Subject: Floor lamp with a side table for our guest rooms

We run a group of country inns. Guests read in the armchairs in the evening and have nowhere to put a glass or a book. We want a floor lamp with a small side table built in, adjustable in height. We need 100 a year. A small forge with two smiths will make it and it should look like smith's work. They won't make moulds or press tools for it.

It has to fit between a chair and the wall: the whole lamp within 550 mm square seen from above, its base no more than 350 mm across. Our ceilings slope, so nothing may stand higher than 1,800 mm. The lower edge of the shade must come down to 1,300 mm or less. The height must adjust by at least 150 mm, to any point between, without tools. The table should be at least 200 x 300 mm, with its top 450 to 600 mm above the floor.

People lean on things. 200 N on the middle of the table, 50 N on any corner, or a 5 N push at the top of the shade must not tip the lamp or bend it for good. Some floors slope by 6 degrees. Housekeeping will carry it by its upper part, so it should weigh no more than 10 kg, and the set height must hold against 75 N, up or down. The light must not drop when somebody undoes the setting, and no adjustment should take more than 100 N by hand.

The rooms are dry and heated in winter and damp in summer. The supply is 230 V, through a BS 1363 plug with a 3 A fuse. The lamp takes the bulb we stock: 8 W LED, B22d cap, 60 mm globe. It has to pass EN 60598-2-4.

---

**1. What tips it and what bends it**

I plan for 9.7 kg (95 N), with the centre of mass 410 mm up and 24 mm toward the table. These are estimates, to be confirmed by weighing. The worst cases are a push at the top of the raised shade, 1,632 mm up, a load on the table's outer corner, and a hand on the table's middle, which bends whatever carries it.

**2. A hoop on the floor, not separate feet**

Three feet at the brief's full 350 mm put the tipping line only 175/2 = 87 mm from the axis. Even with the mass centred, a 6 degree slope takes 43 mm of that, and 95 x (87 - 43)/1,632 = 2.6 N tips that lamp, which is about half of the 5 N asked. A hoop gives nearly the same edge all round. At 326 mm outside, its worst direction bears 95 x (163 - 24)/1,632 = 8.1 N on a level floor. It is 30 x 10 mm flat on edge, which puts 2.3 kg at floor level. Two legs stand outside it, and the base measures 347 mm over their rivet heads.

A 290 mm hoop would leave more floor space beside the chair. But with no ballast, and a table 350 mm deep, that lamp fails when its table stands downhill on a 6 degree slope. It tips at 3 N on the shade, 27 N on a corner and 164 N on the table's middle.

The ballast is a 0.73 kg segment of 25 mm steel plate, welded into the hoop opposite the table and 5 mm clear of the floor. Without it the centre of mass would lie 37 mm toward the table, and on such a slope a corner would bear only 88 x (163 - 31 - 46)/(285 + 56 - 163) = 43 N.

**3. The table stands beside the stem**

A table round the stem would be balanced, but to leave the 200 mm asked clear on one side it would have to be 2 x 200 + 20 = 420 mm wide, with half of it behind the stem, away from the chair. So the table hangs to one side on the longer leg, with its centre 130 mm from the axis. That is inside the hoop's 163 mm edge, so on a level floor a load on the middle cannot tip the lamp. The table is 320 mm deep, because 350 mm would bring the lamp to 9.9 kg and put the corners further out.

The leg is 20 x 7 mm flat. At the collar it carries 200 N and about 23 N of table on a 114 mm lever: 223 x 114/163 mm³ = 156 MPa. Mild steel S235 would leave a factor of 1.5. I use S355, which leaves 2.3.

The top is two oak boards, 15 mm thick, in a steel rim. They have 2.5 mm of room at each end across the grain for the damp summers. Flat-sawn oak swells about 0.35% per point of moisture, so that takes 2.5/(152 x 0.0035) = 4.7 points, and the boards must be fitted at 9% or more. Four screws hold them, each 35 mm from the glued joint, where the wood moves little.

**4. Two collars guide the stem**

The stem is 20 mm square tube with a 2 mm wall. Its square section keeps it from turning, and the flex runs inside. One collar 38 mm high with 0.4 mm of play would let the shade's top swing about 2 x 0.4 x 931/38 = 20 mm. Two collars 387 mm apart bring that to 0.4 + 2 x 0.4 x 931/387 = 2.3 mm.

Two 18 x 6 mm straps join the collars and stand 1.7 mm clear of the stem. Welding will pull this cage out of true, so three nylon M6 screws set the play afterwards.

**5. A wedge pulled down by a ring**

A pin in a row of holes gives only steps, and the light drops when the pin comes out. A thumbscrew on bare steel needs about 75/(2 x 0.15) = 250 N at its point, which marks the finish. A wedge spreads the squeeze.

- The wedge sits thick end up between the upper collar and the stem, so its own weight and any jolt tighten it. A ring 95 mm across hangs from its eye.
- The taper is 3 degrees (tangent 0.05). That is below the friction of about 0.1 expected from its dry PTFE film, so it stays seated.
- A 60 N pull plus 2.8 N of weight clamps with 62.8/(0.1 + 0.153) = 248 N. Cork friction linings on two sides of the stem, at 0.3, then hold 2 x 0.3 x 248 = 149 N.
- When the lamp is carried, the stem is drawn upward and would take the wedge with it. A thin steel leaf, the gib, lies between them and hooks over both edges of the collar, so the stem's load goes to the collar.

**6. The light stays up when freed**

Pushing the eye up takes about 40 N. The wedge rises 8 mm and backs off 8 x tan 3° = 0.4 mm. The gib is a bowed spring and still presses with about 60 N, so the linings drag with 2 x 0.3 x 60 = 36 N against the 17 N weight of the sliding part.

**7. Ends of travel and the flex**

A screw at the stem's foot meets the back strap's lower end at the top of the travel. A lug lands on a rubber buffer at the bottom. The travel is 190 mm, and the stem's foot never comes nearer the floor than 89 mm, which leaves room for the flex. An acetal bush guards the flex at the tube's end and carries its cord grip.

**8. Earth does not rely on the slide**

Oiled black steel and a sliding fit make a poor earth path. The earth core goes to a screw on the stem's lug and on to the holder. A separate lead bonds the frame to the same screw and hangs in a loop that follows the travel.

**9. The shade**

The shade is a cloth cone about 466 mm across at the foot and 285 mm high, on two wire rings. Three arms carry it from a ring clamped on the holder. The cloth stays about 150 mm from the bulb's globe.

**Making 100 a year without moulds or press tools**

- Hoop: rolled flat bar, butt welded, drilled after rolling. It has one radius.
- Ballast: flame cut from 25 mm plate and ground to fit the hoop.
- Legs: flat bar bent on formers, so all curves are tangent arcs.
- Collars and table rim: strip closed round a mandrel or former and butt welded, with round corners. The wedge's seat is milled afterwards and measured from the far wall.
- Straps, pad, lug and plug: sawn from stock sections.
- Bearer, wedge, gib and centre ring: laser cut. The wedge's two faces are ground.
- Bush milled, nipple turned, boards routed.
- Stem: sawn from tube and drilled.
- Pull ring and shade wires: round stock bent to a ring and butt welded. Shade arms bent; linings and shade cloth cut from sheet.
- Ironwork is blackened and oiled after welding. The stem is phosphated and sealed dry instead, because oil would cost the linings a third of their grip. This adds almost no thickness in the slide.

**Bought**

Switched B22d holder and its shade ring, bulb, plug, flex, cord grip, grommet, heat-shrink sleeve, rivets, screws, nut, washers, earth terminals, bonding lead, buffer and shade binding.

**Assembly**

1. Weld the guide pad to the long leg. Join legs, lower collar and hoop. Weld the ballast into the hoop, over the tail of the short leg's rivet.
2. Rivet the front strap into both collars while the stem is out, then weld both straps.
3. Weld the table frame on the long leg. Blacken.
4. Pass the wedge up through the upper collar, its ring hanging below. Fit the pad lining, the lined gib and the buffer.
5. Weld plug and lug on the stem and phosphate it. Slide it in from above with the wedge up, behind a tapered pilot that parts the linings. Seat the wedge: at least half its 8 mm lift must remain, or the pad lining is sanded. Fit the grommet and set the guide screws.
6. Thread the flex. Fit nipple, sleeve, holder, bush, stop screw and earth screws.
7. Screw on the glued boards. Fit shade, bulb and plug.

**Check against the brief**

- Plan 550 mm: met, 475 mm over table and shade. Base 350 mm: met, 347 mm.
- Height 1,800 mm: met, 1,633 mm raised. Shade edge at 1,300 mm or less: met, about 1,155 mm.
- Travel 150 mm: met, 190 mm, stepless, no tools.
- Table: met, 224 x 320 mm over its flush rim, 535 mm up.
- 200 N on the middle: met, 156 MPa in the leg and no tipping.
- 50 N on a corner: met. The lamp tips at 95 x (163 - 20)/(285 - 163) = 111 N. The leg bears (50 x 226 + 23 x 114)/163 = 85 MPa in bending and 31 MPa in torsion, of S355's 355. At the middle of the outer edge, where the leg's foot also stands on the floor, it tips at 95 x (170 - 24)/(242 - 170) = 193 N. Nobody should sit or lean hard there, but guests may, and downhill on a 6 degree slope it tips at 95 x (170 - 24 - 43)/(242 + 56 - 170) = 76 N. This stays open: the inns must say whether they need more, which takes a narrower table, as this one already starts 8 mm from the stem.
- 5 N on the shade: met by calculation, at 8.1 N on a level floor. Even one shade arm alone would bear it, with 5 x 263/6.3 = 209 MPa of 235.
- 6 degree slope: met for standing, tan⁻¹(139/410) = 19 degrees. The three loads above are met by calculation with the table downhill too, as guests will turn it. Such a slope shifts the centre of mass by 43 mm and a load on the table by 56 mm. The lamp then tips at 95 x (163 - 24 - 43)/1,632 = 5.6 N on the shade, 95 x (163 - 20 - 43)/(285 + 56 - 163) = 53 N on a corner, and 95 x (170 - 24 - 43)/(130 + 56 - 170) = 610 N on the table's middle. The leg's lever grows by 21 mm, and 223 x (114 + 21)/163 = 185 MPa still leaves S355 a factor of 1.9. The margins on shade and corner are thin and rest on estimated masses. If the corner falls short, the table must shrink toward the brief's 200 x 300 mm. The forge shouldn't start on the 100 until a lamp has stood the three loads with its table downhill, and its lock has held the frame's 78 N.
- 10 kg: not shown until the first lamp is weighed. I estimate 9.7 kg. The margin is thin, and any excess must come off the table, not the base.
- Lock holds 75 N, and the frame's 78 N when the lamp is carried: to be tested. I expect 149 N, or 99 N on oily linings, after a 60 N pull. With the wedge's film worn off as well it falls to about 55 N, and a 100 N pull is needed for 90 N, so the wedge must be recoated before its steel shows. The gib's hooks need the same test, and so does the collar wall behind the wedge, which the seat thins to 1 mm at the top.
- No drop when freed: to be tested. Fully worn linings wet with oil could let the light sink slowly onto its buffer: they drag with 2 x 0.2 x 43 = 17 N, just its weight. A wear limit short of that must be set for them.
- 100 N by hand: to be tested. Raising could take 17 + 60 = 77 N on clean, dry linings. The linings' 60 N of that pulls on the frame, which weighs 78 N. It stays down but stands lightly, so a foot or the other hand must steady it.
- 100 a year: no moulds or press tools, but two lamps a week from two smiths is unproven until the first one's hours are timed.
- Supply and bulb: met, with a 3 A fuse in the BS 1363 plug and a B22d holder for 250 V and 2 A. EN 60598-2-4: to be tested.

design.py (build123d, millimetres) builds the pieces and their assembly, and ends with product, the parts list, where each made piece names the folder of its shop programs. Its other words: bodies: what moves as one, the first standing still; joins: how the copies of a body hold; joints: a tree, each at 0 in the pose drawn; after: joints that move first; holds_by: the pair that keeps a setting, or hand, or load; stops: copies that meet at the end of a range; cables: drawn only; order: each copy with the way it comes from, and how far; show: about six seconds of the product at work; set: formed after fitting; slack: loose by nature, but captive; along: threaded on before the wire is fixed; in_place: wound, tied or threaded where it sits; carries: the load of its use; yearly: how many are made in a year; spec: the ratings, loads, sizes and flows of such a product; turn: leaves its place by turning. Part 1 of 2:

FILE: design.py
"""Wrought iron floor lamp with an oak side table and a wedge lock for the height."""
from math import atan, cos, degrees, hypot, pi, radians, sin, tan

from build123d import *


# Stem
STEM, STEM_R = 20, 3
STEM_WALL = 2
STEM_FOOT, STEM_TOP = 264, 1319
PLAY = 0.2  # a side, in the guide, set by the guide screws
RAISE, LOWER = 15, 175  # travel from the height as drawn
PLUG_H, PLUG_EDGE = 12, 1  # the plug is butt welded on the tube and dressed flush
BORE = STEM - 2 * STEM_WALL
SPIGOT, SPIGOT_R, SPIGOT_LEAD = BORE - 0.7, 2, 1  # the bush slips into the smallest bore that such tube has
FLUTE_D, FLUTE_DEPTH = 10, 0.8  # in each face of the spigot, for the tube's weld bead
BUSH_LIP, BUSH_L, BUSH_TAP, BUSH_BORE, BUSH_FLARE = 1, 27, 8, 6.5, 1
POCKET_W, POCKET_H, POCKET_R, POCKET_FLOOR = 9.6, 8.2, 2, 4  # holds the stop screw's nut in the bush
LUG_W, LUG_T, LUG_H, LUG_R = 12, 6, 30, 2  # lands on the buffer, and takes the stem's earth screw
BUFFER_D, BUFFER_T = 6, 3  # rubber, on the back strap's top end
TUBE_Z = STEM_FOOT + BUSH_LIP
TUBE_L = STEM_TOP - PLUG_H - TUBE_Z

# Stop screw in the stem's back: thread, length, head, head's height, key; its nut: thread, flats, height
SCREW, SCREW_HOLE, NUT = (5, 6, 8.5, 5, 4), 5.5, (5, 8, 2.5)
WASHER_BORE, WASHER_T = 5.3, 0.5

# Collars and guide: in each collar the stem runs on a rivet's head in front and a pad or lining on the right; screws and the gib set it from the far sides
COLLAR_H, COLLAR_T, COLLAR_R = 38, 3, 3
LOWER_Z, UPPER_Z = 314, 701  # the collars' middles, where the rivets are
STRAP_W, STRAP_T = 18, 6  # they stand clear of the stem
PAD_T, PAD_H = 2, 30  # steel in the lower collar, short so that its welds lie back from the stem; friction lining in the upper
BUTTON_D, BUTTON_T = 12, 1.5  # the flat heads of the collar rivets, inside
GUIDE_D, GUIDE_L, GUIDE_POINT, GUIDE_SLOT, GUIDE_HOLE = 6, 8, 4, 1, 8  # nylon guide screws, sunk in the collars
GUIDE_AT = STEM / 2 + PLAY
STRAP_Y = GUIDE_AT + BUTTON_T
COLLAR_Y = STRAP_Y + STRAP_T
STOP_Z = LOWER_Z - COLLAR_H / 2 - RAISE - SCREW[2] / 2  # the screw that meets the back strap's lower end
BUFFER_Z = UPPER_Z + COLLAR_H / 2
LUG_Z = BUFFER_Z + BUFFER_T + LOWER
RIVET_D, RIVET_HOLE, RIVET_HEAD, RIVET_DOME = 6, 6.2, 10.5, 3.6
SINK_D = 9.5  # the foot rivets' tails are set flush in countersinks

# Earth: a screw in the stem's lug and one in the back strap, each with ring terminals between toothed washers, and a lead that bonds them
EARTH_SCREW, EARTH_PITCH = (4, 8, 7, 4, 3), 0.7  # thread, length, head, head's height, key
EARTH_AT, BOND_DOWN, BOND_LOOP = 22, 36, 24  # above the lug's foot; below the upper collar's middle; the width of the lead's loop
TAG_D, TAG_HOLE, TAG_T, TAG_L, BARREL_L, BARREL_BORE = 8, 4.3, 0.8, 12, 5, 2.3  # DIN 46234 4-2.5; the washers have its ring's sizes
GROMMET_BORE, GROMMET_HOLE, GROMMET_D, GROMMET_LIP, GROMMET_UP = 6, 8, 11, 1.5, 28  # above the lug's screw
EARTH_Z, BOND_Z = LUG_Z + EARTH_AT, UPPER_Z - BOND_DOWN
GROMMET_Z = EARTH_Z + GROMMET_UP
LUG_Y = STEM / 2 + LUG_T
BARREL_R = BARREL_BORE / 2 + TAG_T

# Base
HOOP_D, HOOP_H, HOOP_T = 326, 30, 10
BALLAST_W, BALLAST_T = 30, 25  # a segment, so wide at its middle; flush with the hoop's top and clear of the floor
LEG_W, LEG_T = 20, 7
ANKLE_R, SPLAY, SPLAY_R = 20, 50, 265  # the foot stays straight over the hoop's height
WAIST_FROM, WAIST_TO = 293, 337  # the legs are straight in the collar
CURL_TIP, CURL_BEVEL = 12, 18  # the end of the curl is thinned
CURL = [(70, 25), (25, 43), CURL_TIP]
ARM_R, ARM_ANGLE = 200, 37
FOOT_X = HOOP_D / 2 + LEG_T / 2
WAIST_X = GUIDE_AT + PAD_T + LEG_T / 2

# Catch and ring: a wedge, thick end up, that is pulled down by the ring to lock and pushed up to free the stem; weight and jolts only tighten it
CATCH_T, CATCH_W, TAPER = 3.8, 10, 3  # thick at the collar's bottom
LIFT = 8  # the wedge backs off 0.4, until its eye meets the collar; it can sink as far again, for 0.4 of tolerance and wear
CREST = 3  # its thick end lies so far down in the collar
SEAT_W, SEAT_R = CATCH_W + 1, 8
# The gib lies between wedge and stem, hooked on the collar, so that a load on the stem cannot draw the wedge out
GIB_T, GIB_W, GIB_R, GIB_RELIEF, FORK_W = 0.4, 20, 2, 1, CATCH_W + 0.4
# Its bow toward the wedge, 2.2 when free, is pressed flat when locked; with the wedge up it still presses 60 N (43 N when 0.4 is worn away)
BOW_FREE, BOW, BOW_R = 22, 6, 167  # degrees when free, and as drawn, 0.45 into the wedge; the arc, R 45 when free, spans half the leaf
LINING_T, SQUEEZE = 1, 0.1  # friction lining on the gib; what the two linings give when locked
COAT_ROOM = 0.2  # left beside the wedge for the linings' glue and the coats on wedge and stem
EYE_T, EYE_R, EYE_LEAD_R, EYE_LEAD = 5, 11, 22, 60
TIP_R, TIP_ANGLE, TIP_FROM = 17.5, 76, 5  # the curl's face next to the stem
TIP_T, TIP_BACK_R, TIP_BACK_ANGLE = 3, 15.5, 71
RING_D, RING_BAR = 95, 12
EYE_Z = UPPER_Z - COLLAR_H / 2 - LIFT * cos(radians(TAPER)) - EYE_T / 2 - EYE_R
GIB_X = -STEM / 2 + SQUEEZE - LINING_T - GIB_T  # the gib's back when it is flat
FACE_X = GIB_X - COAT_ROOM  # the catch's face toward the stem
SEAT_X = FACE_X - CATCH_T  # its back at the collar's bottom
GIB_HOOK = COAT_ROOM + CATCH_T + COLLAR_T - GIB_R
GIB_LEG = COLLAR_H / 2 - GIB_R - (BOW_R + GIB_R + GIB_T) * sin(radians(BOW / 2))
EYE_X = FACE_X - EYE_T / 2 - EYE_LEAD_R + (EYE_LEAD_R - EYE_R) * cos(radians(EYE_LEAD))
HANG_Z = EYE_Z - EYE_R + (EYE_T + RING_BAR) / 2 + 0.4  # the ring's bar, lying in the eye

# Table: two oak boards, their grain along x, joined in the middle
TABLE_W, TABLE_D, TABLE_TOP, TABLE_X = 224, 320, 535, 130
RIM_H, RIM_T, RIM_R = 22, 5, 8
END_GAP, SIDE_GAP = 1, 2.5  # round the boards; they swell across the grain
BOARD_T = 15
BEARER_T, SPINE_W, RIB_W, RIB_X = 4, 40, 24, 80
WOOD_SCREW, WOOD_Y, WOOD_HOLE, PILOT = (3.5, 16, 7), 35, 3.8, 2.5  # thread, length, head; near the joint, so that the boards can move
TRAY_W, TRAY_D = TABLE_W - 2 * RIM_T, TABLE_D - 2 * RIM_T
BEARER_Z = TABLE_TOP - BOARD_T - BEARER_T
PILOT_DEPTH = WOOD_SCREW[1] - BEARER_T

# Nipple and B22d holder
NECK_D, NECK_H = 12, 16
THREAD_D, PITCH, RELIEF_D, RELIEF_W, NIPPLE_BORE = 10, 1, 8.6, 2, 7  # M10 x 1 lamp thread
STUB, LONG_STUB = 8, 13  # the depth of the holder's entry, and the end in the plug
TAP_CLEAR = 1.5 * PITCH  # drilled under a blind thread
GRIP_D, GRIP_H, GRIP_STUB = 13, 14, 6  # cord grip
THREAD_LEAD, NIPPLE_EASE = 0.6, 0.2
SLEEVE_T, SLEEVE_L, SLEEVE_PROUD, SLEEVE_FLARE = 0.4, 47, 4, 0.9
HOLDER_Z = STEM_TOP + NECK_H
SLEEVE_Z = HOLDER_Z + STUB + SLEEVE_PROUD - SLEEVE_L
HOLDER_D, CUP_H, SHOULDER, CONTACTS, HOLDER_H = 28, 13, 34, 42, 60
CAP_D = 22  # B22d bayonet cap
NUT_D, NUT_H = 36, 5
SWITCH_H, SWITCH_AT, SWITCH_D, SWITCH_THROW = 19, 253, 4, 5

# Shade
SHADE_Z, SHADE_H, SHADE_D, SHADE_TOP_D = 1332, 285, 464, 266
CLOTH, SEAM_AT, SEAM_ANGLE, SEAM_GAP = 0.5, 230, 3, 0.1  # the seam's overlap is a tape over a butt joint
TRIM_LOW, TRIM_TOP = 7.5, 3.5  # the tapes' laps on the cover
OVERRUN, TUCK, SNIP = 1, 180, 6  # the cover runs past each wire; the tape is turned in round it, and snipped at the arms
WIRE, ARM_WIRE, ARMS, ARM_AT, WIRE_R = 3, 4, 3, 265, 8
HUB_D, HUB_BORE, HUB_T, LAP, KNEE = 58, 29, 2, 9, 40  # 29 bore for a B22 holder
SLOPE = degrees(atan((SHADE_D - SHADE_TOP_D) / 2 / SHADE_H))
HUB_Z = HOLDER_Z + SHOULDER
HOOP_LOW = OVERRUN * cos(radians(SLOPE)) - WIRE / 2 * sin(radians(SLOPE))  # heights of the wire rings in the shade
HOOP_TOP = SHADE_H + HOOP_LOW - 2 * OVERRUN * cos(radians(SLOPE))

# Flex: three twisted, fabric-covered cores of 0.75 mm2; they run side by side in the stem and in the span that swings
CORE_D, LAY_R, LAY = 2.7, 1.6, 42
PLUG_AT = (-720, 262, 0)
FLEX_HANGS = [(0, 0, STEM_FOOT), (-13, 12, 241), (-34, 32, 216), (-60, 55, 190)]
FLEX_LIES = [(-175, 168, 97), (-260, 236, 57), (-367, 290, 28), (-518, 335, 5), (-589, 326, 4), (-656, 285, 6), (PLUG_AT[0] + 24, PLUG_AT[1], 10)]


def shade_r(height):
    """Radius of the cover's inside."""
    return SHADE_D / 2 - height * tan(radians(SLOPE))


def wire_r(height):
    """Radius of a wire ring that lies against the cover."""
    return shade_r(height) - WIRE / 2 / cos(radians(SLOPE))


# A bent bar is a list of moves: a length, or (radius, angle) for a bend, positive to the left.
def leg_moves():
    """From the floor to the top of the collar."""
    a = radians(SPLAY)
    slant = (FOOT_X - WAIST_X - (ANKLE_R + SPLAY_R) * (1 - cos(a))) / sin(a)
    foot = WAIST_FROM - (ANKLE_R + SPLAY_R) * sin(a) - slant * cos(a)
    return [foot, (ANKLE_R, -SPLAY), slant, (SPLAY_R, SPLAY), WAIST_TO - WAIST_FROM]


def long_leg_moves():
    """Its top runs level under the bearer, as far as the rim."""
    a = radians(ARM_ANGLE)
    crest = (BEARER_Z - LEG_T / 2 - WAIST_TO - ARM_R * sin(a)) / (1 - sin(a))
    level = TABLE_X + TRAY_W / 2 - WAIST_X - ARM_R * (1 - cos(a)) - crest * cos(a)
    return leg_moves() + [(ARM_R, ARM_ANGLE), (crest, 90 - ARM_ANGLE), level]


def band_moves(near, far, half, t, r):
    """A closed band from the middle of one side; near, far and half are to its inside."""
    corner, side, length = (r + t / 2, 90), half - r, near + far - 2 * r
    return [side, corner, length, corner, 2 * side, corner, length, corner, side]


def arm_moves():
    """Level on the centre ring, then up to the underside of the top ring."""
    run, rise = wire_r(HOOP_TOP) - KNEE, SHADE_Z + HOOP_TOP - HUB_Z - HUB_T - ARM_WIRE / 2
    angle = degrees(atan(rise / run))
    tangent = WIRE_R * tan(radians(angle / 2))
    return [KNEE - HUB_D / 2 + LAP - tangent, (WIRE_R, angle), hypot(run, rise) - tangent - WIRE / 2]


def centre_line(start, heading, moves):
    with BuildLine() as line:
        at, way = Vector(start), Vector(1, 0).rotate(Axis.Z, heading)
        for move in moves:
            edge = JernArc(at, way, *move) if isinstance(move, tuple) else Line(at, at + way * move)
            at, way = edge @ 1, edge % 1
    return line.wire()


def flat_bar(plane, start, heading, moves, t, w):
    with BuildPart() as bar:
        with BuildSketch(plane):
            trace(centre_line(start, heading, moves), line_width=t)
        extrude(amount=w / 2, both=True)
    return bar.part


def band(near, far, half, t, r, h):
    with BuildPart() as ring:
        with BuildSketch(), Locations(((near - far) / 2, 0)):
            RectangleRounded(near + far + 2 * t, 2 * (half + t), r + t)
            RectangleRounded(near + far, 2 * half, r, mode=Mode.SUBTRACT)
        extrude(amount=h / 2, both=True)
    return ring.part


def make_hoop():
    with BuildPart() as hoop:
        Cylinder(HOOP_D / 2, HOOP_H)
        Hole(HOOP_D / 2 - HOOP_T)
        for side in (1, -1):
            with Locations(Plane((side * (HOOP_D / 2 - HOOP_T), 0, 0), z_dir=(-side, 0, 0))):
                Cylinder(RIVET_HOLE / 2, 3 * HOOP_T, mode=Mode.SUBTRACT)
                Cone(0, SINK_D, SINK_D, mode=Mode.SUBTRACT)
    return hoop.part


def make_ballast():
    """Fills the hoop's inside opposite the table, against the tipping on sloping floors."""
    inside = HOOP_D / 2 - HOOP_T
    with BuildPart() as ballast:
        with BuildSketch():
            Circle(inside)
            with Locations((BALLAST_W - inside, 0)):
                Rectangle(HOOP_D, HOOP_D, align=(Align.MIN, Align.CENTER), mode=Mode.SUBTRACT)
        extrude(amount=BALLAST_T)
    return ballast.part


def leg(moves):
    with BuildPart() as part:
        add(flat_bar(Plane.XZ, (-FOOT_X, 0), 90, moves, LEG_T, LEG_W))
        with Locations(Plane.YZ * Pos(0, HOOP_H / 2)):
            Hole(RIVET_HOLE / 2, HOOP_D)
    return part.part


def curl_end():
    """The place of the curl's end: x runs back along the bar, z stands on its upper face."""
    line = Plane.XZ * centre_line((-FOOT_X, 0), 90, leg_moves() + CURL)
    return Plane(line @ 1, x_dir=-(line % 1), z_dir=(line % 1).rotate(Axis.Y, 90))


def make_short_leg():
    with BuildPart() as part:
        add(leg(leg_moves() + CURL))
        split(bisect_by=Plane(curl_end().location * Location((CURL_TIP, 0, LEG_T / 2), (0, -CURL_BEVEL, 0))), keep=Keep.BOTTOM)
        with Locations(Plane.YZ * Pos(0, LOWER_Z)):
            Hole(GUIDE_D / 2)
    return part.part


def make_long_leg():
    return leg(long_leg_moves())


LOWER_BAND = (WAIST_X + LEG_T / 2, WAIST_X + LEG_T / 2, COLLAR_Y, COLLAR_T, COLLAR_R)
UPPER_BAND = (STEM / 2 + PAD_T, -SEAT_X, COLLAR_Y, COLLAR_T, COLLAR_R)
RIM_BAND = (TRAY_W / 2, TRAY_W / 2, TRAY_D / 2, RIM_T, RIM_R)


def collar(sizes):
    """Drilled in front for its rivet, and behind for a guide screw to pass."""
    with BuildPart() as part:
        add(band(*sizes, COLLAR_H))
        for side, d in ((-1, RIVET_HOLE), (1, GUIDE_HOLE)):
            with Locations(Plane((0, side * (COLLAR_Y + COLLAR_T), 0), z_dir=(0, side, 0))):
                Hole(d / 2, 2 * COLLAR_T)
    return part.part


def make_lower_collar():
    with BuildPart() as part:
        add(collar(LOWER_BAND))
        with Locations(Plane((-LOWER_BAND[1] - COLLAR_T, 0, 0), z_dir=(-1, 0, 0))):
            Hole(GUIDE_HOLE / 2, 2 * COLLAR_T)
    return part.part


def make_upper_collar():
    with BuildPart() as part:
        add(collar(UPPER_BAND))
        # The wedge's seat, sunk in the wall at its taper over the whole height
        with BuildSketch(Location((SEAT_X, 0, -COLLAR_H / 2), (0, -TAPER, 0)) * Plane.XY), Locations((SEAT_R, 0)):
            SlotCenterToCenter(SEAT_W, 2 * SEAT_R, rotation=90)
        extrude(amount=2 * COLLAR_H, mode=Mode.SUBTRACT)
    return part.part


STRAP_L = UPPER_Z - LOWER_Z + COLLAR_H
RIVET_PITCH = UPPER_Z - LOWER_Z


def strap(hole):
    """Lies flat, its lower hole at the origin, the face toward the stem on top."""
    with BuildPart() as part:
        with BuildSketch(), Locations((RIVET_PITCH / 2, 0)):
            Rectangle(STRAP_L, STRAP_W)
        extrude(amount=STRAP_T)
        with Locations((0, 0, STRAP_T), (RIVET_PITCH, 0, STRAP_T)):
            Hole(hole / 2)
    return part.part


def make_guide_strap():
    return strap(RIVET_HOLE)


def make_back_strap():
    with BuildPart() as part:
        add(strap(GUIDE_D))
        with Locations((BOND_Z - LOWER_Z, 0, STRAP_T)):
            Hole(EARTH_SCREW[0] / 2)
    return part.part


def make_guide_pad():
    with BuildPart() as pad:
        Box(PAD_T, STRAP_W, PAD_H)
    return pad.part


def make_pad_lining():
    """Glued in the upper collar, opposite the gib."""
    return make_guide_pad()


def make_guide_screw():
    """DIN 551 slotted set screw, standing on its flat point."""
    with BuildPart() as screw:
        Cylinder(GUIDE_D / 2, GUIDE_L, align=(Align.CENTER, Align.CENTER, Align.MIN))
        chamfer(screw.faces().sort_by(Axis.Z)[0].edges(), (GUIDE_D - GUIDE_POINT) / 2)
        with Locations((0, 0, GUIDE_L)):
            Box(GUIDE_SLOT, GUIDE_D, 4 * GUIDE_SLOT, mode=Mode.SUBTRACT)
    return screw.part


def rivet(*inner_end):
    """A solid rivet as set, its dome on z = 0."""
    with BuildPart() as part:
        with BuildSketch(Plane.XZ):
            with BuildLine():
                Polyline((0, RIVET_DOME), *inner_end, (RIVET_D / 2, 0), (RIVET_HEAD / 2, 0))
                TangentArc((0, RIVET_DOME), (RIVET_HEAD / 2, 0), tangent=(1, 0))
            make_face()
        revolve()
    return part.part


def make_foot_rivet():
    """DIN 660 round head rivet, its tail spread flush into a countersink."""
    grip = LEG_T + HOOP_T
    return rivet((0, -grip), (SINK_D / 2, -grip), (RIVET_D / 2, (SINK_D - RIVET_D) / 2 - grip))


def make_collar_rivet():
    """BS 4620 flat head rivet: put in from inside, backed by a bar in the stem's place, and domed outside with a snap."""
    grip = COLLAR_T + STRAP_T
    return rivet((0, -grip - BUTTON_T), (BUTTON_D / 2, -grip - BUTTON_T), (BUTTON_D / 2, -grip), (RIVET_D / 2, -grip))


def make_catch(stock=0):
    """A wedge with a curl above and an eye below; stock: left on both its faces for grinding."""
    top = COLLAR_H / 2
    root = EYE_Z - UPPER_Z + (EYE_LEAD_R - EYE_R) * sin(radians(EYE_LEAD))
    thin, thick = [SEAT_X - (z + top) * tan(radians(TAPER)) for z in (root, top - CREST)]
    with BuildPart() as catch:
        with BuildSketch(Plane.XZ):
            with BuildLine():
                front = JernArc((FACE_X, top + TIP_FROM), (0, 1), TIP_R, TIP_ANGLE)
                back = JernArc((FACE_X - TIP_T, top + TIP_FROM), (0, 1), TIP_BACK_R, TIP_BACK_ANGLE)
                Line(front @ 1, back @ 1)
                Polyline(front @ 0, (FACE_X, root), (thin - stock, root), (thick - stock, top - CREST), (FACE_X - TIP_T, top), back @ 0)
            make_face()
            # The eye, and the bar that closes it
            trace(centre_line((FACE_X - EYE_T / 2, root), -90, [(EYE_LEAD_R, -EYE_LEAD), (EYE_R, EYE_LEAD - 270)]), line_width=EYE_T)
            with Locations((EYE_X, EYE_Z - UPPER_Z + EYE_R)):
                Rectangle(FACE_X - EYE_T / 2 - EYE_X, EYE_T, align=(Align.MIN, Align.CENTER))
            # The face that runs on the gib
            with Locations((FACE_X + stock, root)):
                Rectangle(CATCH_T / 2, top + TIP_FROM - root, align=(Align.MAX, Align.MIN))
        extrude(amount=CATCH_W / 2, both=True)
    return catch.part


def make_gib():
    """A leaf spring with a forked hook at each end, whose prongs straddle the wedge and keep it in line."""
    half = [GIB_HOOK, (GIB_R + GIB_T / 2, -90 - BOW / 2), GIB_LEG]
    with BuildPart() as gib:
        add(flat_bar(Plane.XZ, (SEAT_X - COLLAR_T, (COLLAR_H + GIB_T) / 2), 0, [*half, (BOW_R + GIB_T / 2, BOW), *half[::-1]], GIB_T, GIB_W))
        with Locations(*[(GIB_X, 0, side * COLLAR_H / 2) for side in (1, -1)]):
            Box(GIB_W, FORK_W, 2 * (GIB_R + GIB_RELIEF), mode=Mode.SUBTRACT)
    return gib.part

def make_gib_lining():
    """Glued on the gib between its forks, and flexes with it."""
    leg, slant = GIB_LEG - GIB_RELIEF, radians(BOW / 2)
    reach = GIB_R + GIB_T + LINING_T / 2
    start = (GIB_X - GIB_R + reach * cos(slant) - GIB_RELIEF * sin(slant), COLLAR_H / 2 - GIB_R - reach * sin(slant) - GIB_RELIEF * cos(slant))
    return flat_bar(Plane.XZ, start, -90 - BOW / 2, [leg, (BOW_R - LINING_T / 2, BOW), leg], LINING_T, STRAP_W)


def wire_ring(radius, d):
    with BuildPart() as ring:
        Torus(radius, d / 2)
    return ring.part


def make_pull_ring():
    return wire_ring((RING_D - RING_BAR) / 2, RING_BAR)


def make_table_rim():
    return band(*RIM_BAND, RIM_H)


def make_bearer():
    """A spine that lies on the long leg, and two ribs under the boards."""
    with BuildPart() as bearer:
        with BuildSketch() as plan:
            Rectangle(TRAY_W, SPINE_W)
            with GridLocations(2 * RIB_X, 0, 2, 1):
                Rectangle(RIB_W, TRAY_D)
            fillet([v for v in plan.vertices() if abs(v.X) < TRAY_W / 2 - 1 and abs(v.Y) < SPINE_W], 2 * BEARER_T)
        extrude(amount=BEARER_T)
        with Locations(Plane.XY.reverse()), GridLocations(2 * RIB_X, 2 * WOOD_Y, 2, 2):
            CounterSinkHole(WOOD_HOLE / 2, WOOD_SCREW[2] / 2, counter_sink_angle=90)
    return bearer.part

def make_table_board():
    """Half of the top; its glued edge lies on y = 0."""
    with BuildPart() as board:
        with BuildSketch() as plan:
            Rectangle(TRAY_W - 2 * END_GAP, TRAY_D / 2 - SIDE_GAP, align=(Align.CENTER, Align.MIN))
            fillet(plan.vertices().group_by(Axis.Y)[-1], RIM_R - END_GAP)
        extrude(amount=BOARD_T)
        with Locations(*[Plane((side * RIB_X, WOOD_Y, 0), z_dir=(0, 0, -1)) for side in (1, -1)]):
            Hole(PILOT / 2, PILOT_DEPTH)
    return board.part


def make_wood_screw(d, length, head):
    return turned((0, 0), (head / 2, 0), (d / 2, (d - head) / 2), (d / 2, d - length), (0, -length))


STEM_HOLES = [(STOP_Z, SCREW_HOLE), (EARTH_Z, SCREW_HOLE), (GROMMET_Z, GROMMET_HOLE)]  # the second lets the tap run out of the lug


def make_stem():
    with BuildPart() as stem:
        with BuildSketch():
            RectangleRounded(STEM, STEM, STEM_R)
            RectangleRounded(BORE, BORE, STEM_R - STEM_WALL, mode=Mode.SUBTRACT)
        extrude(amount=TUBE_L)
        for z, d in STEM_HOLES:
            with Locations(Plane((0, STEM / 2, z - TUBE_Z), z_dir=(0, 1, 0))):
                Hole(d / 2, 2 * STEM_WALL)
    return stem.part


def make_stop_lug():
    with BuildPart() as lug:
        with BuildSketch():
            RectangleRounded(LUG_W, LUG_T, LUG_R)
        extrude(amount=LUG_H)
        with Locations(Plane.XZ * Pos(0, EARTH_AT)):
            Hole(EARTH_SCREW[0] / 2)
    return lug.part


def make_buffer():
    with BuildPart() as buffer:
        with BuildSketch():
            Circle(BUFFER_D / 2)
        extrude(amount=-BUFFER_T, taper=15)
    return buffer.part


def make_stem_plug():
    """Tapped M10 x 1 for the nipple."""
    with BuildPart() as plug:
        with BuildSketch():
            RectangleRounded(STEM, STEM, STEM_R)
        extrude(amount=PLUG_H)
        chamfer(plug.faces().sort_by(Axis.Z)[-1].edges(), PLUG_EDGE)
        Hole(THREAD_D / 2)
    return plug.part


def make_flex_bush():
    """Guards the flex at the tube's end and carries the cord grip; the stop screw's nut keeps it in."""
    with BuildPart() as bush:
        with BuildSketch():
            RectangleRounded(SPIGOT, SPIGOT, SPIGOT_R)
        extrude(amount=BUSH_L)
        chamfer(bush.faces().sort_by(Axis.Z)[-1].edges(), SPIGOT_LEAD)
        with BuildSketch(), PolarLocations((SPIGOT + FLUTE_D) / 2 - FLUTE_DEPTH, 4):
            Circle(FLUTE_D / 2)
        extrude(amount=BUSH_L, mode=Mode.SUBTRACT)
        with BuildSketch():
            RectangleRounded(STEM, STEM, STEM_R)
        extrude(amount=-BUSH_LIP)
        with Locations(Plane.XY.offset(BUSH_L)):
            CounterBoreHole(BUSH_BORE / 2, (THREAD_D - PITCH) / 2, BUSH_TAP + TAP_CLEAR)
            Hole(THREAD_D / 2, BUSH_TAP)
        with Locations(Plane((0, 0, -BUSH_LIP), z_dir=(0, 0, -1))):
            CounterSinkHole(BUSH_BORE / 2, BUSH_BORE / 2 + BUSH_FLARE, counter_sink_angle=90)
        with BuildSketch(Plane.XZ.offset(-POCKET_FLOOR)), Locations((0, STOP_Z - TUBE_Z)):
            RectangleRounded(POCKET_W, POCKET_H, POCKET_R)
        extrude(amount=-SPIGOT / 2, mode=Mode.SUBTRACT)
    return bush.part


def make_screw(d, length, head, head_h, key):
    with BuildPart() as screw:
        Cylinder(d / 2, length, align=(Align.CENTER, Align.CENTER, Align.MAX))
        Cylinder(head / 2, head_h, align=(Align.CENTER, Align.CENTER, Align.MIN))
        with BuildSketch(Plane.XY.offset(head_h)):
            RegularPolygon(key / 2, 6, major_radius=False)
        extrude(amount=-head_h / 2, mode=Mode.SUBTRACT)
    return screw.part


def make_nut(d, flats, height):
    with BuildPart() as nut:
        with BuildSketch():
            RegularPolygon(flats / 2, 6, major_radius=False)
            Circle(d / 2, mode=Mode.SUBTRACT)
        extrude(amount=height)
    return nut.part


def make_lock_washer(d, bore):
    with BuildPart() as washer:
        with BuildSketch():
            Circle(d / 2)
            Circle(bore / 2, mode=Mode.SUBTRACT)
        extrude(amount=WASHER_T)
    return washer.part


def make_earth_tag():
    """Crimp ring terminal, its barrel toward +y."""
    with BuildPart() as tag:
        with BuildSketch():
            Circle(TAG_D / 2)
            Rectangle(BARREL_R, TAG_L - BARREL_L, align=(Align.CENTER, Align.MIN))
            Circle(TAG_HOLE / 2, mode=Mode.SUBTRACT)
        extrude(amount=TAG_T)
        with BuildSketch(Plane.XZ.offset(-TAG_L)), Locations((0, BARREL_R)):
            Circle(BARREL_R)
            Circle(BARREL_BORE / 2, mode=Mode.SUBTRACT)
        extrude(amount=BARREL_L)
    return tag.part


def turned(*points):
    with BuildPart() as part:
        with BuildSketch(Plane.XZ):
            with BuildLine():
                Polyline(*points, close=True)
            make_face()
        revolve()
    return part.part


def make_grommet():
    """Guards the earth cores where they pass the stem's wall."""
    bore, groove, lip = GROMMET_BORE / 2, GROMMET_HOLE / 2, GROMMET_D / 2
    low, high = -STEM_WALL - GROMMET_LIP, GROMMET_LIP
    return turned((bore, low), (lip, low), (lip, -STEM_WALL), (groove, -STEM_WALL), (groove, 0), (lip, 0), (lip, high), (bore, high))


def make_nipple():
    """Threaded M10 x 1 at both ends, its bore eased for the flex."""
    bore, thread, relief, neck = NIPPLE_BORE / 2, THREAD_D / 2, RELIEF_D / 2, NECK_H / 2

    def end(tip):
        return [(NECK_D / 2, neck), (relief, neck), (relief, neck + RELIEF_W), (thread, neck + RELIEF_W),
                (thread, tip - THREAD_LEAD), (thread - THREAD_LEAD, tip), (bore + NIPPLE_EASE, tip), (bore, tip - NIPPLE_EASE)]

    return turned(*end(neck + STUB), *[(r, -z) for r, z in reversed(end(neck + LONG_STUB))])


def make_sleeve():
    """Shrunk on the cores where they pass the nipple; its top is left wider, and lies on the nipple."""
    bore, neck = LAY_R + CORE_D / 2, SLEEVE_L - SLEEVE_PROUD
    inside = [(bore, 0), (bore, neck - 0.2), (bore + SLEEVE_FLARE, neck + SLEEVE_FLARE), (bore + SLEEVE_FLARE, SLEEVE_L)]
    return turned(*inside, *[(r + SLEEVE_T, z) for r, z in reversed(inside)])


def make_cord_grip():
    """Its cap closes a collet on the flex; a pull only seats it on the bush."""
    bore = LAY_R + CORE_D / 2
    return turned((bore, -GRIP_STUB), (THREAD_D / 2, -GRIP_STUB), (THREAD_D / 2, 0), (GRIP_D / 2, 0), (GRIP_D / 2, GRIP_H), (bore, GRIP_H))


def make_holder():
    """Switched B22d holder: M10 x 1 entry, terminals over the cup, threaded barrel for the shade ring."""
    r = HOLDER_D / 2
    with BuildPart() as holder:
        add(turned((THREAD_D / 2, 0), (6.5, 0), (6.5, 2), (9, 4), (9.5, 7), (12, 10), (12.5, CUP_H), (r, CUP_H + 1), (r, SHOULDER - 5),
                   (r + 2.5, SHOULDER - 5), (r + 2.5, SHOULDER), (r, SHOULDER), (r, SHOULDER + 12), (r - 1.5, SHOULDER + 12),
                   (r - 1.5, HOLDER_H), (CAP_D / 2 + 0.2, HOLDER_H), (CAP_D / 2 + 0.2, CONTACTS), (0, CONTACTS), (0, CUP_H + 2),
                   (10, CUP_H + 2), (10, CUP_H - 2), (THREAD_D / 2, STUB + 1)))
        with Locations(Plane.YZ * Pos(0, SWITCH_H)):
            Hole(SWITCH_D / 2 + 0.1)
        # Bayonet slots
        with Locations((0, 0, CONTACTS + 6)):
            Box(2.6, HOLDER_D, HOLDER_H, align=(Align.CENTER, Align.CENTER, Align.MIN), rotation=(0, 0, -25), mode=Mode.SUBTRACT)
            for angle in (0, -8, -16):
                Box(2.6, HOLDER_D, 2.1, align=(Align.CENTER, Align.CENTER, Align.MIN), rotation=(0, 0, angle), mode=Mode.SUBTRACT)
    return holder.part


def make_switch_bar():
    r, rod = HOLDER_D / 2, SWITCH_D / 2
    out = r + SWITCH_THROW
    return turned((0, -r - 3), (3, -r - 3), (3, -r), (rod, -r), (rod, out), (3, out), (3, out + 3), (0, out + 3))


def make_shade_ring():
    return turned((HOLDER_D / 2, 0), (NUT_D / 2, 0), (NUT_D / 2, 2), (HOLDER_D / 2 + 2, 2), (HOLDER_D / 2 + 2, NUT_H), (HOLDER_D / 2, NUT_H))


def make_bulb():
    """A60 bulb with a B22d cap."""
    with BuildPart() as bulb:
        with BuildSketch(Plane.XZ):
            with BuildLine():
                globe = CenterArc((0, 75), 30, 90, -125)
                Polyline(globe @ 1, (14, 32), (CAP_D / 2, 26), (CAP_D / 2, 0), (0, 0), globe @ 0)
            make_face()
        revolve()
        with Locations((0, 0, 7.1)):
            Cylinder(1, CAP_D + 5, rotation=(90, 0, 0))
    return bulb.part


def make_mains_plug():
    """BS 1363 plug, lying on its back."""
    with BuildPart() as plug:
        with BuildSketch():
            Trapezoid(50, 48, 80, rotation=90)
            fillet(vertices(), 9)
        extrude(amount=21)
        with Locations((-11.1, 0, 21)):
            Box(8, 4, 22.7, align=(Align.CENTER, Align.CENTER, Align.MIN))
        with Locations((11.1, 11.1, 21), (11.1, -11.1, 21)):
            Box(4, 6.35, 17.7, align=(Align.CENTER, Align.CENTER, Align.MIN))
    return plug.part


def make_centre_ring():
    with BuildPart() as hub:
        with BuildSketch():
            Circle(HUB_D / 2)
            Circle(HUB_BORE / 2, mode=Mode.SUBTRACT)
        extrude(amount=HUB_T)
    return hub.part


def make_shade_arm():
    with BuildPart() as arm:
        with BuildSketch(Plane.YZ):
            Circle(ARM_WIRE / 2)
        sweep(path=Plane.XZ * centre_line((0, 0), 0, arm_moves()))
    return arm.part


def make_top_wire():
    return wire_ring(wire_r(HOOP_TOP), WIRE)


def make_bottom_wire():
    return wire_ring(wire_r(HOOP_LOW), WIRE)


def cloth_section(low, high, layer):
    """Radius and height of the inside's two edges; layer 0 is the cover, 1 lies on it."""
    out, up = layer * CLOTH * cos(radians(SLOPE)), layer * CLOTH * sin(radians(SLOPE))
    return [(shade_r(z) + out, z + up) for z in (low, high)]


def cloth(low, high, layer, angle=360 - SEAM_GAP):
    """A strip of the shade's cone, centred on -x."""
    with BuildPart() as strip:
        with BuildSketch(Plane.XZ.rotated((0, 0, 180 - angle / 2))):
            with BuildLine():
                Polyline(*cloth_section(low, high, layer), *reversed(cloth_section(low, high, layer + 1)), close=True)
            make_face()
        revolve(revolution_arc=angle)
    return strip.part


def make_shade_cover():
    return cloth(0, SHADE_H, 0)


def trim(height, edge):
    """A tape that lies on the cover from height to its edge, and is turned in round the wire there."""
    way, hug = (1 if edge > height else -1), (WIRE + CLOTH) / 2
    moves = [abs(edge - height) / cos(radians(SLOPE)), (hug - OVERRUN, 90 * way), OVERRUN + CLOTH, (hug, TUCK * way)]
    with BuildPart() as tape:
        with BuildSketch(Plane.XZ):
            trace(centre_line(cloth_section(height, edge, 1.5)[0], SLOPE + 90 * way, moves), line_width=CLOTH)
        revolve()
    return tape.part


def make_bottom_trim():
    return trim(TRIM_LOW, 0)


def make_top_trim():
    with BuildPart() as tape:
        add(trim(SHADE_H - TRIM_TOP, SHADE_H))
        with Locations((0, 0, HOOP_TOP)), PolarLocations(wire_r(HOOP_TOP) - WIRE / 2, ARMS):
            Box(SNIP, SNIP, WIRE, align=(Align.CENTER, Align.CENTER, Align.MAX), mode=Mode.SUBTRACT)
    return tape.part


def make_seam_tape():
    return cloth(TRIM_LOW, SHADE_H - TRIM_TOP, 1, SEAM_ANGLE)


if __name__ == "__main__":
    arm, board, wood_screw = make_shade_arm(), make_table_board(), make_wood_screw(*WOOD_SCREW)
    foot_rivet, collar_rivet, guide_screw = make_foot_rivet(), make_collar_rivet(), make_guide_screw()
    earth_screw, toothed, tag = make_screw(*EARTH_SCREW), make_lock_washer(TAG_D, TAG_HOLE), make_earth_tag()
    outward, inward = (-90, 0, 0), (90, 0, 0)  # at the stem's back wall
    pad_x = (STEM + PAD_T) / 2
    on_lug, on_strap = Location((0, LUG_Y, EARTH_Z), outward), Location((0, COLLAR_Y, BOND_Z), outward)
    stacks = [(on_lug, WASHER_T + 2 * TAG_T), (on_strap, WASHER_T + TAG_T)]
    holder = Location((0, 0, HOLDER_Z), (0, 0, SWITCH_AT))
    shade = Location((0, 0, SHADE_Z), (0, 0, SEAM_AT))
    assembly = Compound(children=[
        Location((0, 0, HOOP_H / 2)) * make_hoop(),  # Hoop-1
        Location((0, 0, HOOP_H - BALLAST_T)) * make_ballast(),  # Ballast-1
        Location() * make_short_leg(),  # Short leg-1
        Location((0, 0, 0), (0, 0, 180)) * make_long_leg(),  # Long leg-1
        *[Location((s * (FOOT_X + LEG_T / 2), 0, HOOP_H / 2), (0, s * 90, 0)) * foot_rivet for s in (-1, 1)],  # Foot rivet
        Location((0, 0, LOWER_Z)) * make_lower_collar(),  # Lower collar-1
        Location((0, 0, UPPER_Z)) * make_upper_collar(),  # Upper collar-1
        Location(Plane((0, -COLLAR_Y, LOWER_Z), (0, 0, 1), (0, 1, 0))) * make_guide_strap(),  # Guide strap-1
        Location(Plane((0, COLLAR_Y, LOWER_Z), (0, 0, 1), (0, -1, 0))) * make_back_strap(),  # Back strap-1
        *[Location((0, -COLLAR_Y - COLLAR_T, z), inward) * collar_rivet for z in (LOWER_Z, UPPER_Z)],  # Collar rivet
        Location((pad_x + PLAY, 0, LOWER_Z)) * make_guide_pad(),  # Guide pad-1
        Location((pad_x, 0, UPPER_Z)) * make_pad_lining(),  # Pad lining-1
        *[Rot(0, 0, a) * Location((0, GUIDE_AT, z), outward) * guide_screw for a, z in ((0, LOWER_Z), (0, UPPER_Z), (90, LOWER_Z))],  # Guide screw
        Location((0, STRAP_Y + STRAP_T / 2, BUFFER_Z), (180, 0, 0)) * make_buffer(),  # Buffer-1
        Location((TABLE_X, 0, TABLE_TOP - RIM_H / 2)) * make_table_rim(),  # Table rim-1
        Location((TABLE_X, 0, BEARER_Z)) * make_bearer(),  # Bearer-1
        *[Location((TABLE_X, 0, TABLE_TOP - BOARD_T), (0, 0, a)) * board for a in (0, 180)],  # Table board
        *[Location((TABLE_X + i * RIB_X, j * WOOD_Y, BEARER_Z), (180, 0, 0)) * wood_screw for i in (-1, 1) for j in (-1, 1)],  # Board screw
        Location((0, 0, UPPER_Z)) * make_catch(),  # Catch-1
        Location((0, 0, UPPER_Z)) * make_gib(),  # Gib-1
        Location((0, 0, UPPER_Z)) * make_gib_lining(),  # Gib lining-1
        Location((EYE_X, 0, HANG_Z - (RING_D - RING_BAR) / 2), (0, 90, 0)) * make_pull_ring(),  # Pull ring-1
        Location((0, 0, TUBE_Z)) * make_stem(),  # Stem-1
        Location((0, (STEM + LUG_T) / 2, LUG_Z)) * make_stop_lug(),  # Stop lug-1
        Location((0, 0, STEM_TOP - PLUG_H)) * make_stem_plug(),  # Stem plug-1
        Location((0, 0, TUBE_Z)) * make_flex_bush(),  # Flex bush-1
        Location((0, 0, TUBE_Z + BUSH_L)) * make_cord_grip(),  # Cord grip-1
        Location((0, BORE / 2, STOP_Z), inward) * make_nut(*NUT),  # Stop nut-1
        Location((0, STEM / 2, STOP_Z), outward) * make_lock_washer(SCREW[2], WASHER_BORE),  # Lock washer-1
        Location((0, STEM / 2 + WASHER_T, STOP_Z), outward) * make_screw(*SCREW),  # Stop screw-1
        Location((0, STEM / 2, GROMMET_Z), outward) * make_grommet(),  # Grommet-1
        *[place * Pos(0, 0, z) * toothed for place, top in stacks for z in (0, top)],  # Toothed washer
        *[place * Location((0, 0, WASHER_T + z), (0, 0, a)) * tag for place, z, a in ((on_lug, 0, 180), (on_lug, TAG_T, 0), (on_strap, 0, 0))],  # Earth tag
        *[place * Pos(0, 0, top + WASHER_T) * earth_screw for place, top in stacks],  # Earth screw
        Location((0, 0, STEM_TOP + NECK_H / 2)) * make_nipple(),  # Nipple-1
        Location((0, 0, SLEEVE_Z)) * make_sleeve(),  # Sleeve-1
        holder * make_holder(),  # Lamp holder-1
        holder * Location((0, 0, SWITCH_H), (0, 90, 0)) * make_switch_bar(),  # Switch bar-1
        holder * Location((0, 0, SHOULDER + HUB_T)) * make_shade_ring(),  # Shade ring-1
        holder * Location((0, 0, CONTACTS)) * make_bulb(),  # Bulb-1
        Location((0, 0, HUB_Z)) * make_centre_ring(),  # Centre ring-1
        *[Rot(0, 0, ARM_AT + 360 / ARMS * i) * Pos(HUB_D / 2 - LAP, 0, HUB_Z + HUB_T + ARM_WIRE / 2) * arm for i in range(ARMS)],  # Shade arm
        shade * Pos(0, 0, HOOP_TOP) * make_top_wire(),  # Top wire-1
        shade * Pos(0, 0, HOOP_LOW) * make_bottom_wire(),  # Bottom wire-1
        shade * make_shade_cover(),  # Shade cover-1
        shade * Rot(0, 0, 180) * make_seam_tape(),  # Seam tape-1
        Location((0, 0, SHADE_Z), (0, 0, ARM_AT)) * make_top_trim(),  # Top trim-1
        shade * make_bottom_trim(),  # Bottom trim-1
        Location(PLUG_AT) * make_mains_plug(),  # Mains plug-1
    ])


def made(folder, material="mild steel S235", finish="blackened steel", **more):
    return {"folder": folder, "material": material, "finish": finish, **more}


def thread(male, d, pitch, start, end):
    return {"male": male, "d": d, "pitch": pitch, "from": [0, 0, start], "to": [0, 0, end]}


def tapped(start, end, d=GUIDE_D, pitch=1):
    return {"male": False, "d": d, "pitch": pitch, "from": start, "to": end}


def put(*copies, way=(0, 0, 1), travel=30):
    return {"put": list(copies), "from": list(way), "travel": travel}


def straight(phase, *heights):
    return [["stem", [LAY_R * cos(radians(phase)), LAY_R * sin(radians(phase)), z], DOWN] for z in heights]


def core(*through):
    return {"d": CORE_D, "finish": "black fabric", "through": list(through)}

def to_plug(phase):
    """Through the cord grip, out of the stem's foot, and twisted along the floor."""
    through = straight(phase, TUBE_Z + BUSH_L + GRIP_H, TUBE_Z)
    for body, route in (("stem", FLEX_HANGS), ("frame", FLEX_LIES)):
        line = Spline(*route)
        steps = 3 * round(line.length / LAY)
        for i in range(body == "stem", steps + 1):
            at, way = line @ (i / steps), line % (i / steps)
            out = way.cross(Vector(0, 1, 0)).normalized().rotate(Axis((0, 0, 0), way), 120 * i + 180 - phase) * LAY_R
            spin = way.cross(out) * (2 * pi / LAY if 0 < i < steps else 0)
            through.append([body, list(at + out), list(way + spin)])
    return through


def from_lug(side):
    """From the upper terminal on the lug through the grommet, and down (-1) or up (1) inside the stem."""
    x, y = side * CORE_D / 2, LUG_Y + WASHER_T + BARREL_R
    return [["stem", [0, y, EARTH_Z + TAG_L], UP], ["stem", [x, STEM / 2, GROMMET_Z], [0, -1, 0]], ["stem", [0, LAY_R, GROMMET_Z + side * STEM / 2], [0, 0, side]]]


def bond():
    """From the lug down behind the upper collar, and up in a loop to the back strap; the loop deepens as the stem is lowered."""
    y, clear = WASHER_T + BARREL_R, COLLAR_Y + BOND_LOOP
    return [["stem", [0, LUG_Y + TAG_T + y, EARTH_Z - TAG_L], DOWN], ["stem", [0, clear - BOND_LOOP / 2, LUG_Z - BOND_LOOP / 3], DOWN],
            ["frame", [0, clear + y, BOND_Z - TAG_L], DOWN], ["frame", [0, clear + y - BOND_LOOP / 2, BOND_Z - TAG_L - BOND_LOOP], [0, -1, 0]],
            ["frame", [0, COLLAR_Y + y, BOND_Z - TAG_L], UP]]


HOLDER = "switched brass B22d lamp holder 250 V 2 A with earth terminal, M10x1 entry"
TERMINALS = HOLDER_Z + CUP_H + 2
LIVE, NEUTRAL, EARTH = 210, 330, 90  # where each core lies round the flex's axis

SHADE = ["Centre ring-1", "Shade arm-1", "Shade arm-2", "Shade arm-3", "Top wire-1", "Bottom wire-1", "Shade cover-1", "Seam tape-1", "Top trim-1", "Bottom trim-1"]
LEG_STEEL = "structural steel S355"  # a hand that leans on the table bends the long leg with 160 MPa
GIB_STEEL = "stainless spring steel 301"
LINING = "cork"  # dense NBR-bonded cork friction sheet: 0.3 to 0.5 on the sealed stem, 0.2 if oily
UP, DOWN, BACK = [0, 0, 1], [0, 0, -1], [0, 1, 0]
product = {
    "name": "Wrought iron floor lamp with oak table",
    "yearly": 100,
    "pieces": {
        # Hoop, collars, rim, pull ring and shade wires are each closed by a butt weld, and drawn without it
        "Hoop": made("hoop"),
        "Ballast": made("ballast"),
        "Short leg": made("short_leg", LEG_STEEL, threads=[tapped([-WAIST_X - LEG_T / 2, 0, LOWER_Z], [-WAIST_X + LEG_T / 2, 0, LOWER_Z])]),
        "Long leg": made("long_leg", LEG_STEEL),
        "Lower collar": made("lower_collar"),
        "Upper collar": made("upper_collar"),
        "Guide strap": made("guide_strap"),
        "Back strap": made("back_strap", threads=[*[tapped([x, 0, 0], [x, 0, STRAP_T]) for x in (0, RIVET_PITCH)],
                                                  tapped([BOND_Z - LOWER_Z, 0, 0], [BOND_Z - LOWER_Z, 0, STRAP_T], EARTH_SCREW[0], EARTH_PITCH)]),
        "Guide pad": made("guide_pad"),
        "Pad lining": made("pad_lining", LINING, "#2a2420 cork"),
        "Table rim": made("table_rim"),
        "Bearer": made("bearer"),
        "Table board": made("table_board", "oak", "oak"),
        "Catch": made("catch", finish="black PTFE paint"),  # a dry film, so that the wedge slides on seat and gib with a friction of 0.1
        "Gib": made("gib", GIB_STEEL, "stainless steel", flexible=True),
        "Gib lining": made("gib_lining", LINING, "#2a2420 cork"),
        "Pull ring": made("pull_ring", finish="#54483a steel", set=True),
        "Stem": made("stem"),
        "Stop lug": made("stop_lug", threads=[tapped([0, -LUG_T / 2, EARTH_AT], [0, LUG_T / 2, EARTH_AT], EARTH_SCREW[0], EARTH_PITCH)]),
        "Stem plug": made("stem_plug", threads=[thread(False, THREAD_D, PITCH, 0, PLUG_H)]),
        "Flex bush": made("flex_bush", "acetal (POM)", "black plastic", threads=[thread(False, THREAD_D, PITCH, BUSH_L, BUSH_L - BUSH_TAP)]),
        "Nipple": made("nipple", "brass C360", "nickel", threads=[thread(True, THREAD_D, PITCH, s * (NECK_H / 2 + RELIEF_W), s * (NECK_H / 2 + stub))
                                                                  for s, stub in ((1, STUB), (-1, LONG_STUB))]),
        "Centre ring": made("centre_ring", finish="white paint"),
        "Shade arm": made("shade_arm", finish="white paint"),
        "Top wire": made("top_wire", finish="white paint"),
        "Bottom wire": made("bottom_wire", finish="white paint"),
        "Shade cover": made("shade_cover", "fabric", "#f0d8a0 fabric", inside="white fabric"),  # cloth laminated on flame-retardant backing
        "Seam tape": made("seam_tape", "fabric", "#f0d8a0 fabric"),
        "Top trim": {"bought": "self-adhesive cotton lampshade binding 12 mm, off the roll", "material": "fabric", "finish": "#4a2a14 fabric"},
        "Bottom trim": {"bought": "self-adhesive cotton lampshade binding 16 mm, off the roll", "material": "fabric", "finish": "#4a2a14 fabric"},
        "Foot rivet": {"bought": "round head solid rivet DIN 660 6x20", "material": "steel", "finish": "blackened steel", "set": True},
        "Collar rivet": {"bought": "flat head solid rivet BS 4620 6x16", "material": "steel", "finish": "blackened steel", "set": True},
        "Guide screw": {"bought": "nylon set screw DIN 551 M6x8", "material": "PA6", "finish": "black plastic", "threads": [thread(True, GUIDE_D, 1, 0, GUIDE_L)]},
        "Buffer": {"bought": "FOOT 6x3"},
        "Board screw": {"bought": "WOOD 3.5x16", "material": "stainless steel 304", "finish": "stainless steel"},
        "Stop screw": {"bought": "ISO4762 M5x6", "finish": "blackened steel"},
        "Lock washer": {"bought": "ribbed lock washer 5.3 x 8.5 x 0.5", "material": "steel", "finish": "blackened steel"},
        "Stop nut": {"bought": "ISO4035 M5"},
        "Earth screw": {"bought": "ISO4762 M4x8"},
        "Toothed washer": {"bought": "toothed lock washer DIN 6798 A4.3", "material": "steel", "finish": "zinc steel"},
        "Earth tag": {"bought": "tinned crimp ring terminal DIN 46234 4-2.5", "material": "copper", "finish": "tin"},
        "Grommet": {"bought": "open rubber grommet, bore 6, for a hole of 8 in a wall of 2", "material": "rubber", "finish": "black rubber"},
        "Cord grip": {"bought": "nylon collet cord grip M10x1 male", "material": "PA6", "finish": "black plastic", "threads": [thread(True, THREAD_D, PITCH, 0, -GRIP_STUB)]},
        "Sleeve": {"bought": "thin-wall heat-shrink insulating sleeving 9.5/4.8, 600 V, 125 C", "material": "polyolefin", "finish": "black plastic"},
        "Lamp holder": {"bought": HOLDER, "material": "brass", "finish": "brass", "grams": 65,
                        "threads": [thread(False, THREAD_D, PITCH, 0, STUB), thread(True, HOLDER_D, 2, SHOULDER, SHOULDER + 12)]},
        "Switch bar": {"bought": HOLDER, "material": "bakelite", "finish": "black plastic", "grams": 2},
        "Shade ring": {"bought": "brass shade ring for a B22 holder", "material": "brass", "finish": "brass", "grams": 8, "threads": [thread(False, HOLDER_D, 2, 0, NUT_H)]},
        "Bulb": {"bought": "opal glass LED bulb A60 B22d 230 V 8 W 806 lm", "material": "glass", "finish": "white glass", "grams": 35},
        "Mains plug": {"bought": "mains plug BS 1363 with 3 A fuse and cord grip", "finish": "black plastic", "grams": 45},
    },
    "bodies": {
        "frame": [],
        "stem": ["Stem-1", "Stop lug-1", "Flex bush-1", "Cord grip-1", "Stop nut-1", "Lock washer-1", "Stop screw-1",
                 "Grommet-1", "Toothed washer-1", "Toothed washer-2", "Earth tag-1", "Earth tag-2", "Earth screw-1",
                 "Stem plug-1", "Nipple-1", "Sleeve-1", "Lamp holder-1", "Shade ring-1", "Bulb-1", *SHADE],
        "catch": ["Catch-1"],
        "ring": ["Pull ring-1"],
        "switch": ["Switch bar-1"],
    },
    "joins": [
        # TIG welds, dressed flush where they can be seen
        *[[bar, other, "weld"] for bar in ("Short leg-1", "Long leg-1") for other in ("Hoop-1", "Lower collar-1")],
        *[[bar, other, "weld"] for bar in ("Guide strap-1", "Back strap-1") for other in ("Lower collar-1", "Upper collar-1")],
        ["Guide pad-1", "Long leg-1", "weld"],
        ["Ballast-1", "Hoop-1", "weld"],
        # The rim is drawn shut round the bearer and only then butt welded, which takes up their tolerances
        ["Bearer-1", "Table rim-1", "weld"], ["Bearer-1", "Long leg-1", "weld"], ["Table rim-1", "Long leg-1", "weld"],
        ["Stop lug-1", "Stem-1", "weld"], ["Stem plug-1", "Stem-1", "weld"],
        # Rivets, set cold: each draws its joint shut, and the weld then stops it turning
        *[[f"Foot rivet-{i}", "Hoop-1", "stake"] for i in (1, 2)],
        ["Collar rivet-1", "Lower collar-1", "stake"], ["Collar rivet-2", "Upper collar-1", "stake"],
        # The guide screws and both threads of the nipple also take thread-locking compound
        ["Buffer-1", "Back strap-1", "glue"],
        # The linings are bonded with nitrile adhesive, on steel that is abraded and degreased under them
        # The seated wedge must have half its lift left at least; if it hasn't, the pad lining is sanded
        ["Pad lining-1", "Upper collar-1", "glue"], ["Gib lining-1", "Gib-1", "glue"],
        ["Table board-1", "Table board-2", "glue"],
        *[[f"Shade arm-{i}", ring, "weld"] for i in (1, 2, 3) for ring in ("Centre ring-1", "Top wire-1")],
        *[["Shade cover-1", other, "glue"] for other in ("Top wire-1", "Bottom wire-1", "Seam tape-1", "Top trim-1", "Bottom trim-1")],
        ["Top trim-1", "Top wire-1", "glue"], ["Bottom trim-1", "Bottom wire-1", "glue"],
    ],
    "joints": [
        # A pull of 60 N on the ring clamps with 250 N, which holds the stem with 150 N either way at a friction of 0.3; a push of 40 N frees it
        {"name": "release", "type": "slide", "on": "frame", "moves": "catch", "at": [SEAT_X, 0, UPPER_Z - COLLAR_H / 2],
         "axis": [-sin(radians(TAPER)), 0, cos(radians(TAPER))], "range": [0, LIFT], "holds_by": ["Gib-1", "Catch-1"]},
        # Freed, the linings still drag with 36 N at that friction (26 N when worn), and bear the stem's 17 N
        {"name": "height", "type": "slide", "on": "frame", "moves": "stem", "at": [0, 0, UPPER_Z], "axis": UP, "range": [-LOWER, RAISE],
         "after": {"release": LIFT}, "holds_by": ["Gib lining-1", "Stem-1"]},
        # The ring also turns and slides round in the eye
        {"name": "swing", "type": "hinge", "on": "catch", "moves": "ring", "at": [EYE_X, 0, HANG_Z], "axis": [0, 1, 0], "slack": True},
        {"name": "switch", "type": "slide", "on": "stem", "moves": "switch", "at": [0, 0, HOLDER_Z + SWITCH_H],
         "axis": [-cos(radians(SWITCH_AT)), -sin(radians(SWITCH_AT)), 0], "range": [0, SWITCH_THROW]},
    ],
    "stops": [
        {"joint": "release", "at": 0, "between": ["Catch-1", "Gib-1"]},
        {"joint": "release", "at": LIFT, "between": ["Catch-1", "Upper collar-1"]},
        {"joint": "height", "at": -LOWER, "between": ["Stop lug-1", "Buffer-1"]},
        {"joint": "height", "at": RAISE, "between": ["Stop screw-1", "Back strap-1"]},
    ],
    # Live and neutral run unbroken from the plug to the holder. The earth core goes to the screw on the stem, and is looped on from there
    # to the holder's earth terminal; a sleeved, fine-stranded lead of 1.5 mm2 bonds the frame to the same screw
    "cables": [*[core(*straight(phase, TERMINALS), *to_plug(phase)) for phase in (LIVE, NEUTRAL)], core(*from_lug(-1), *to_plug(EARTH)),
               core(*from_lug(1), ["stem", [0, LAY_R, TERMINALS], UP]), core(*bond())],
    "order": [
        put("Long leg-1"), put("Guide pad-1", way=(-1, 0, 0)),
        {"put": ["Lower collar-1"], "along": "Long leg-1"},
        {"put": ["Short leg-1"], "turn": {"at": [-20, 0, 295], "axis": [0, 1, 0], "angle": 20}, "path": [[0, 0, -120]]},
        put("Hoop-1", way=DOWN, travel=40),
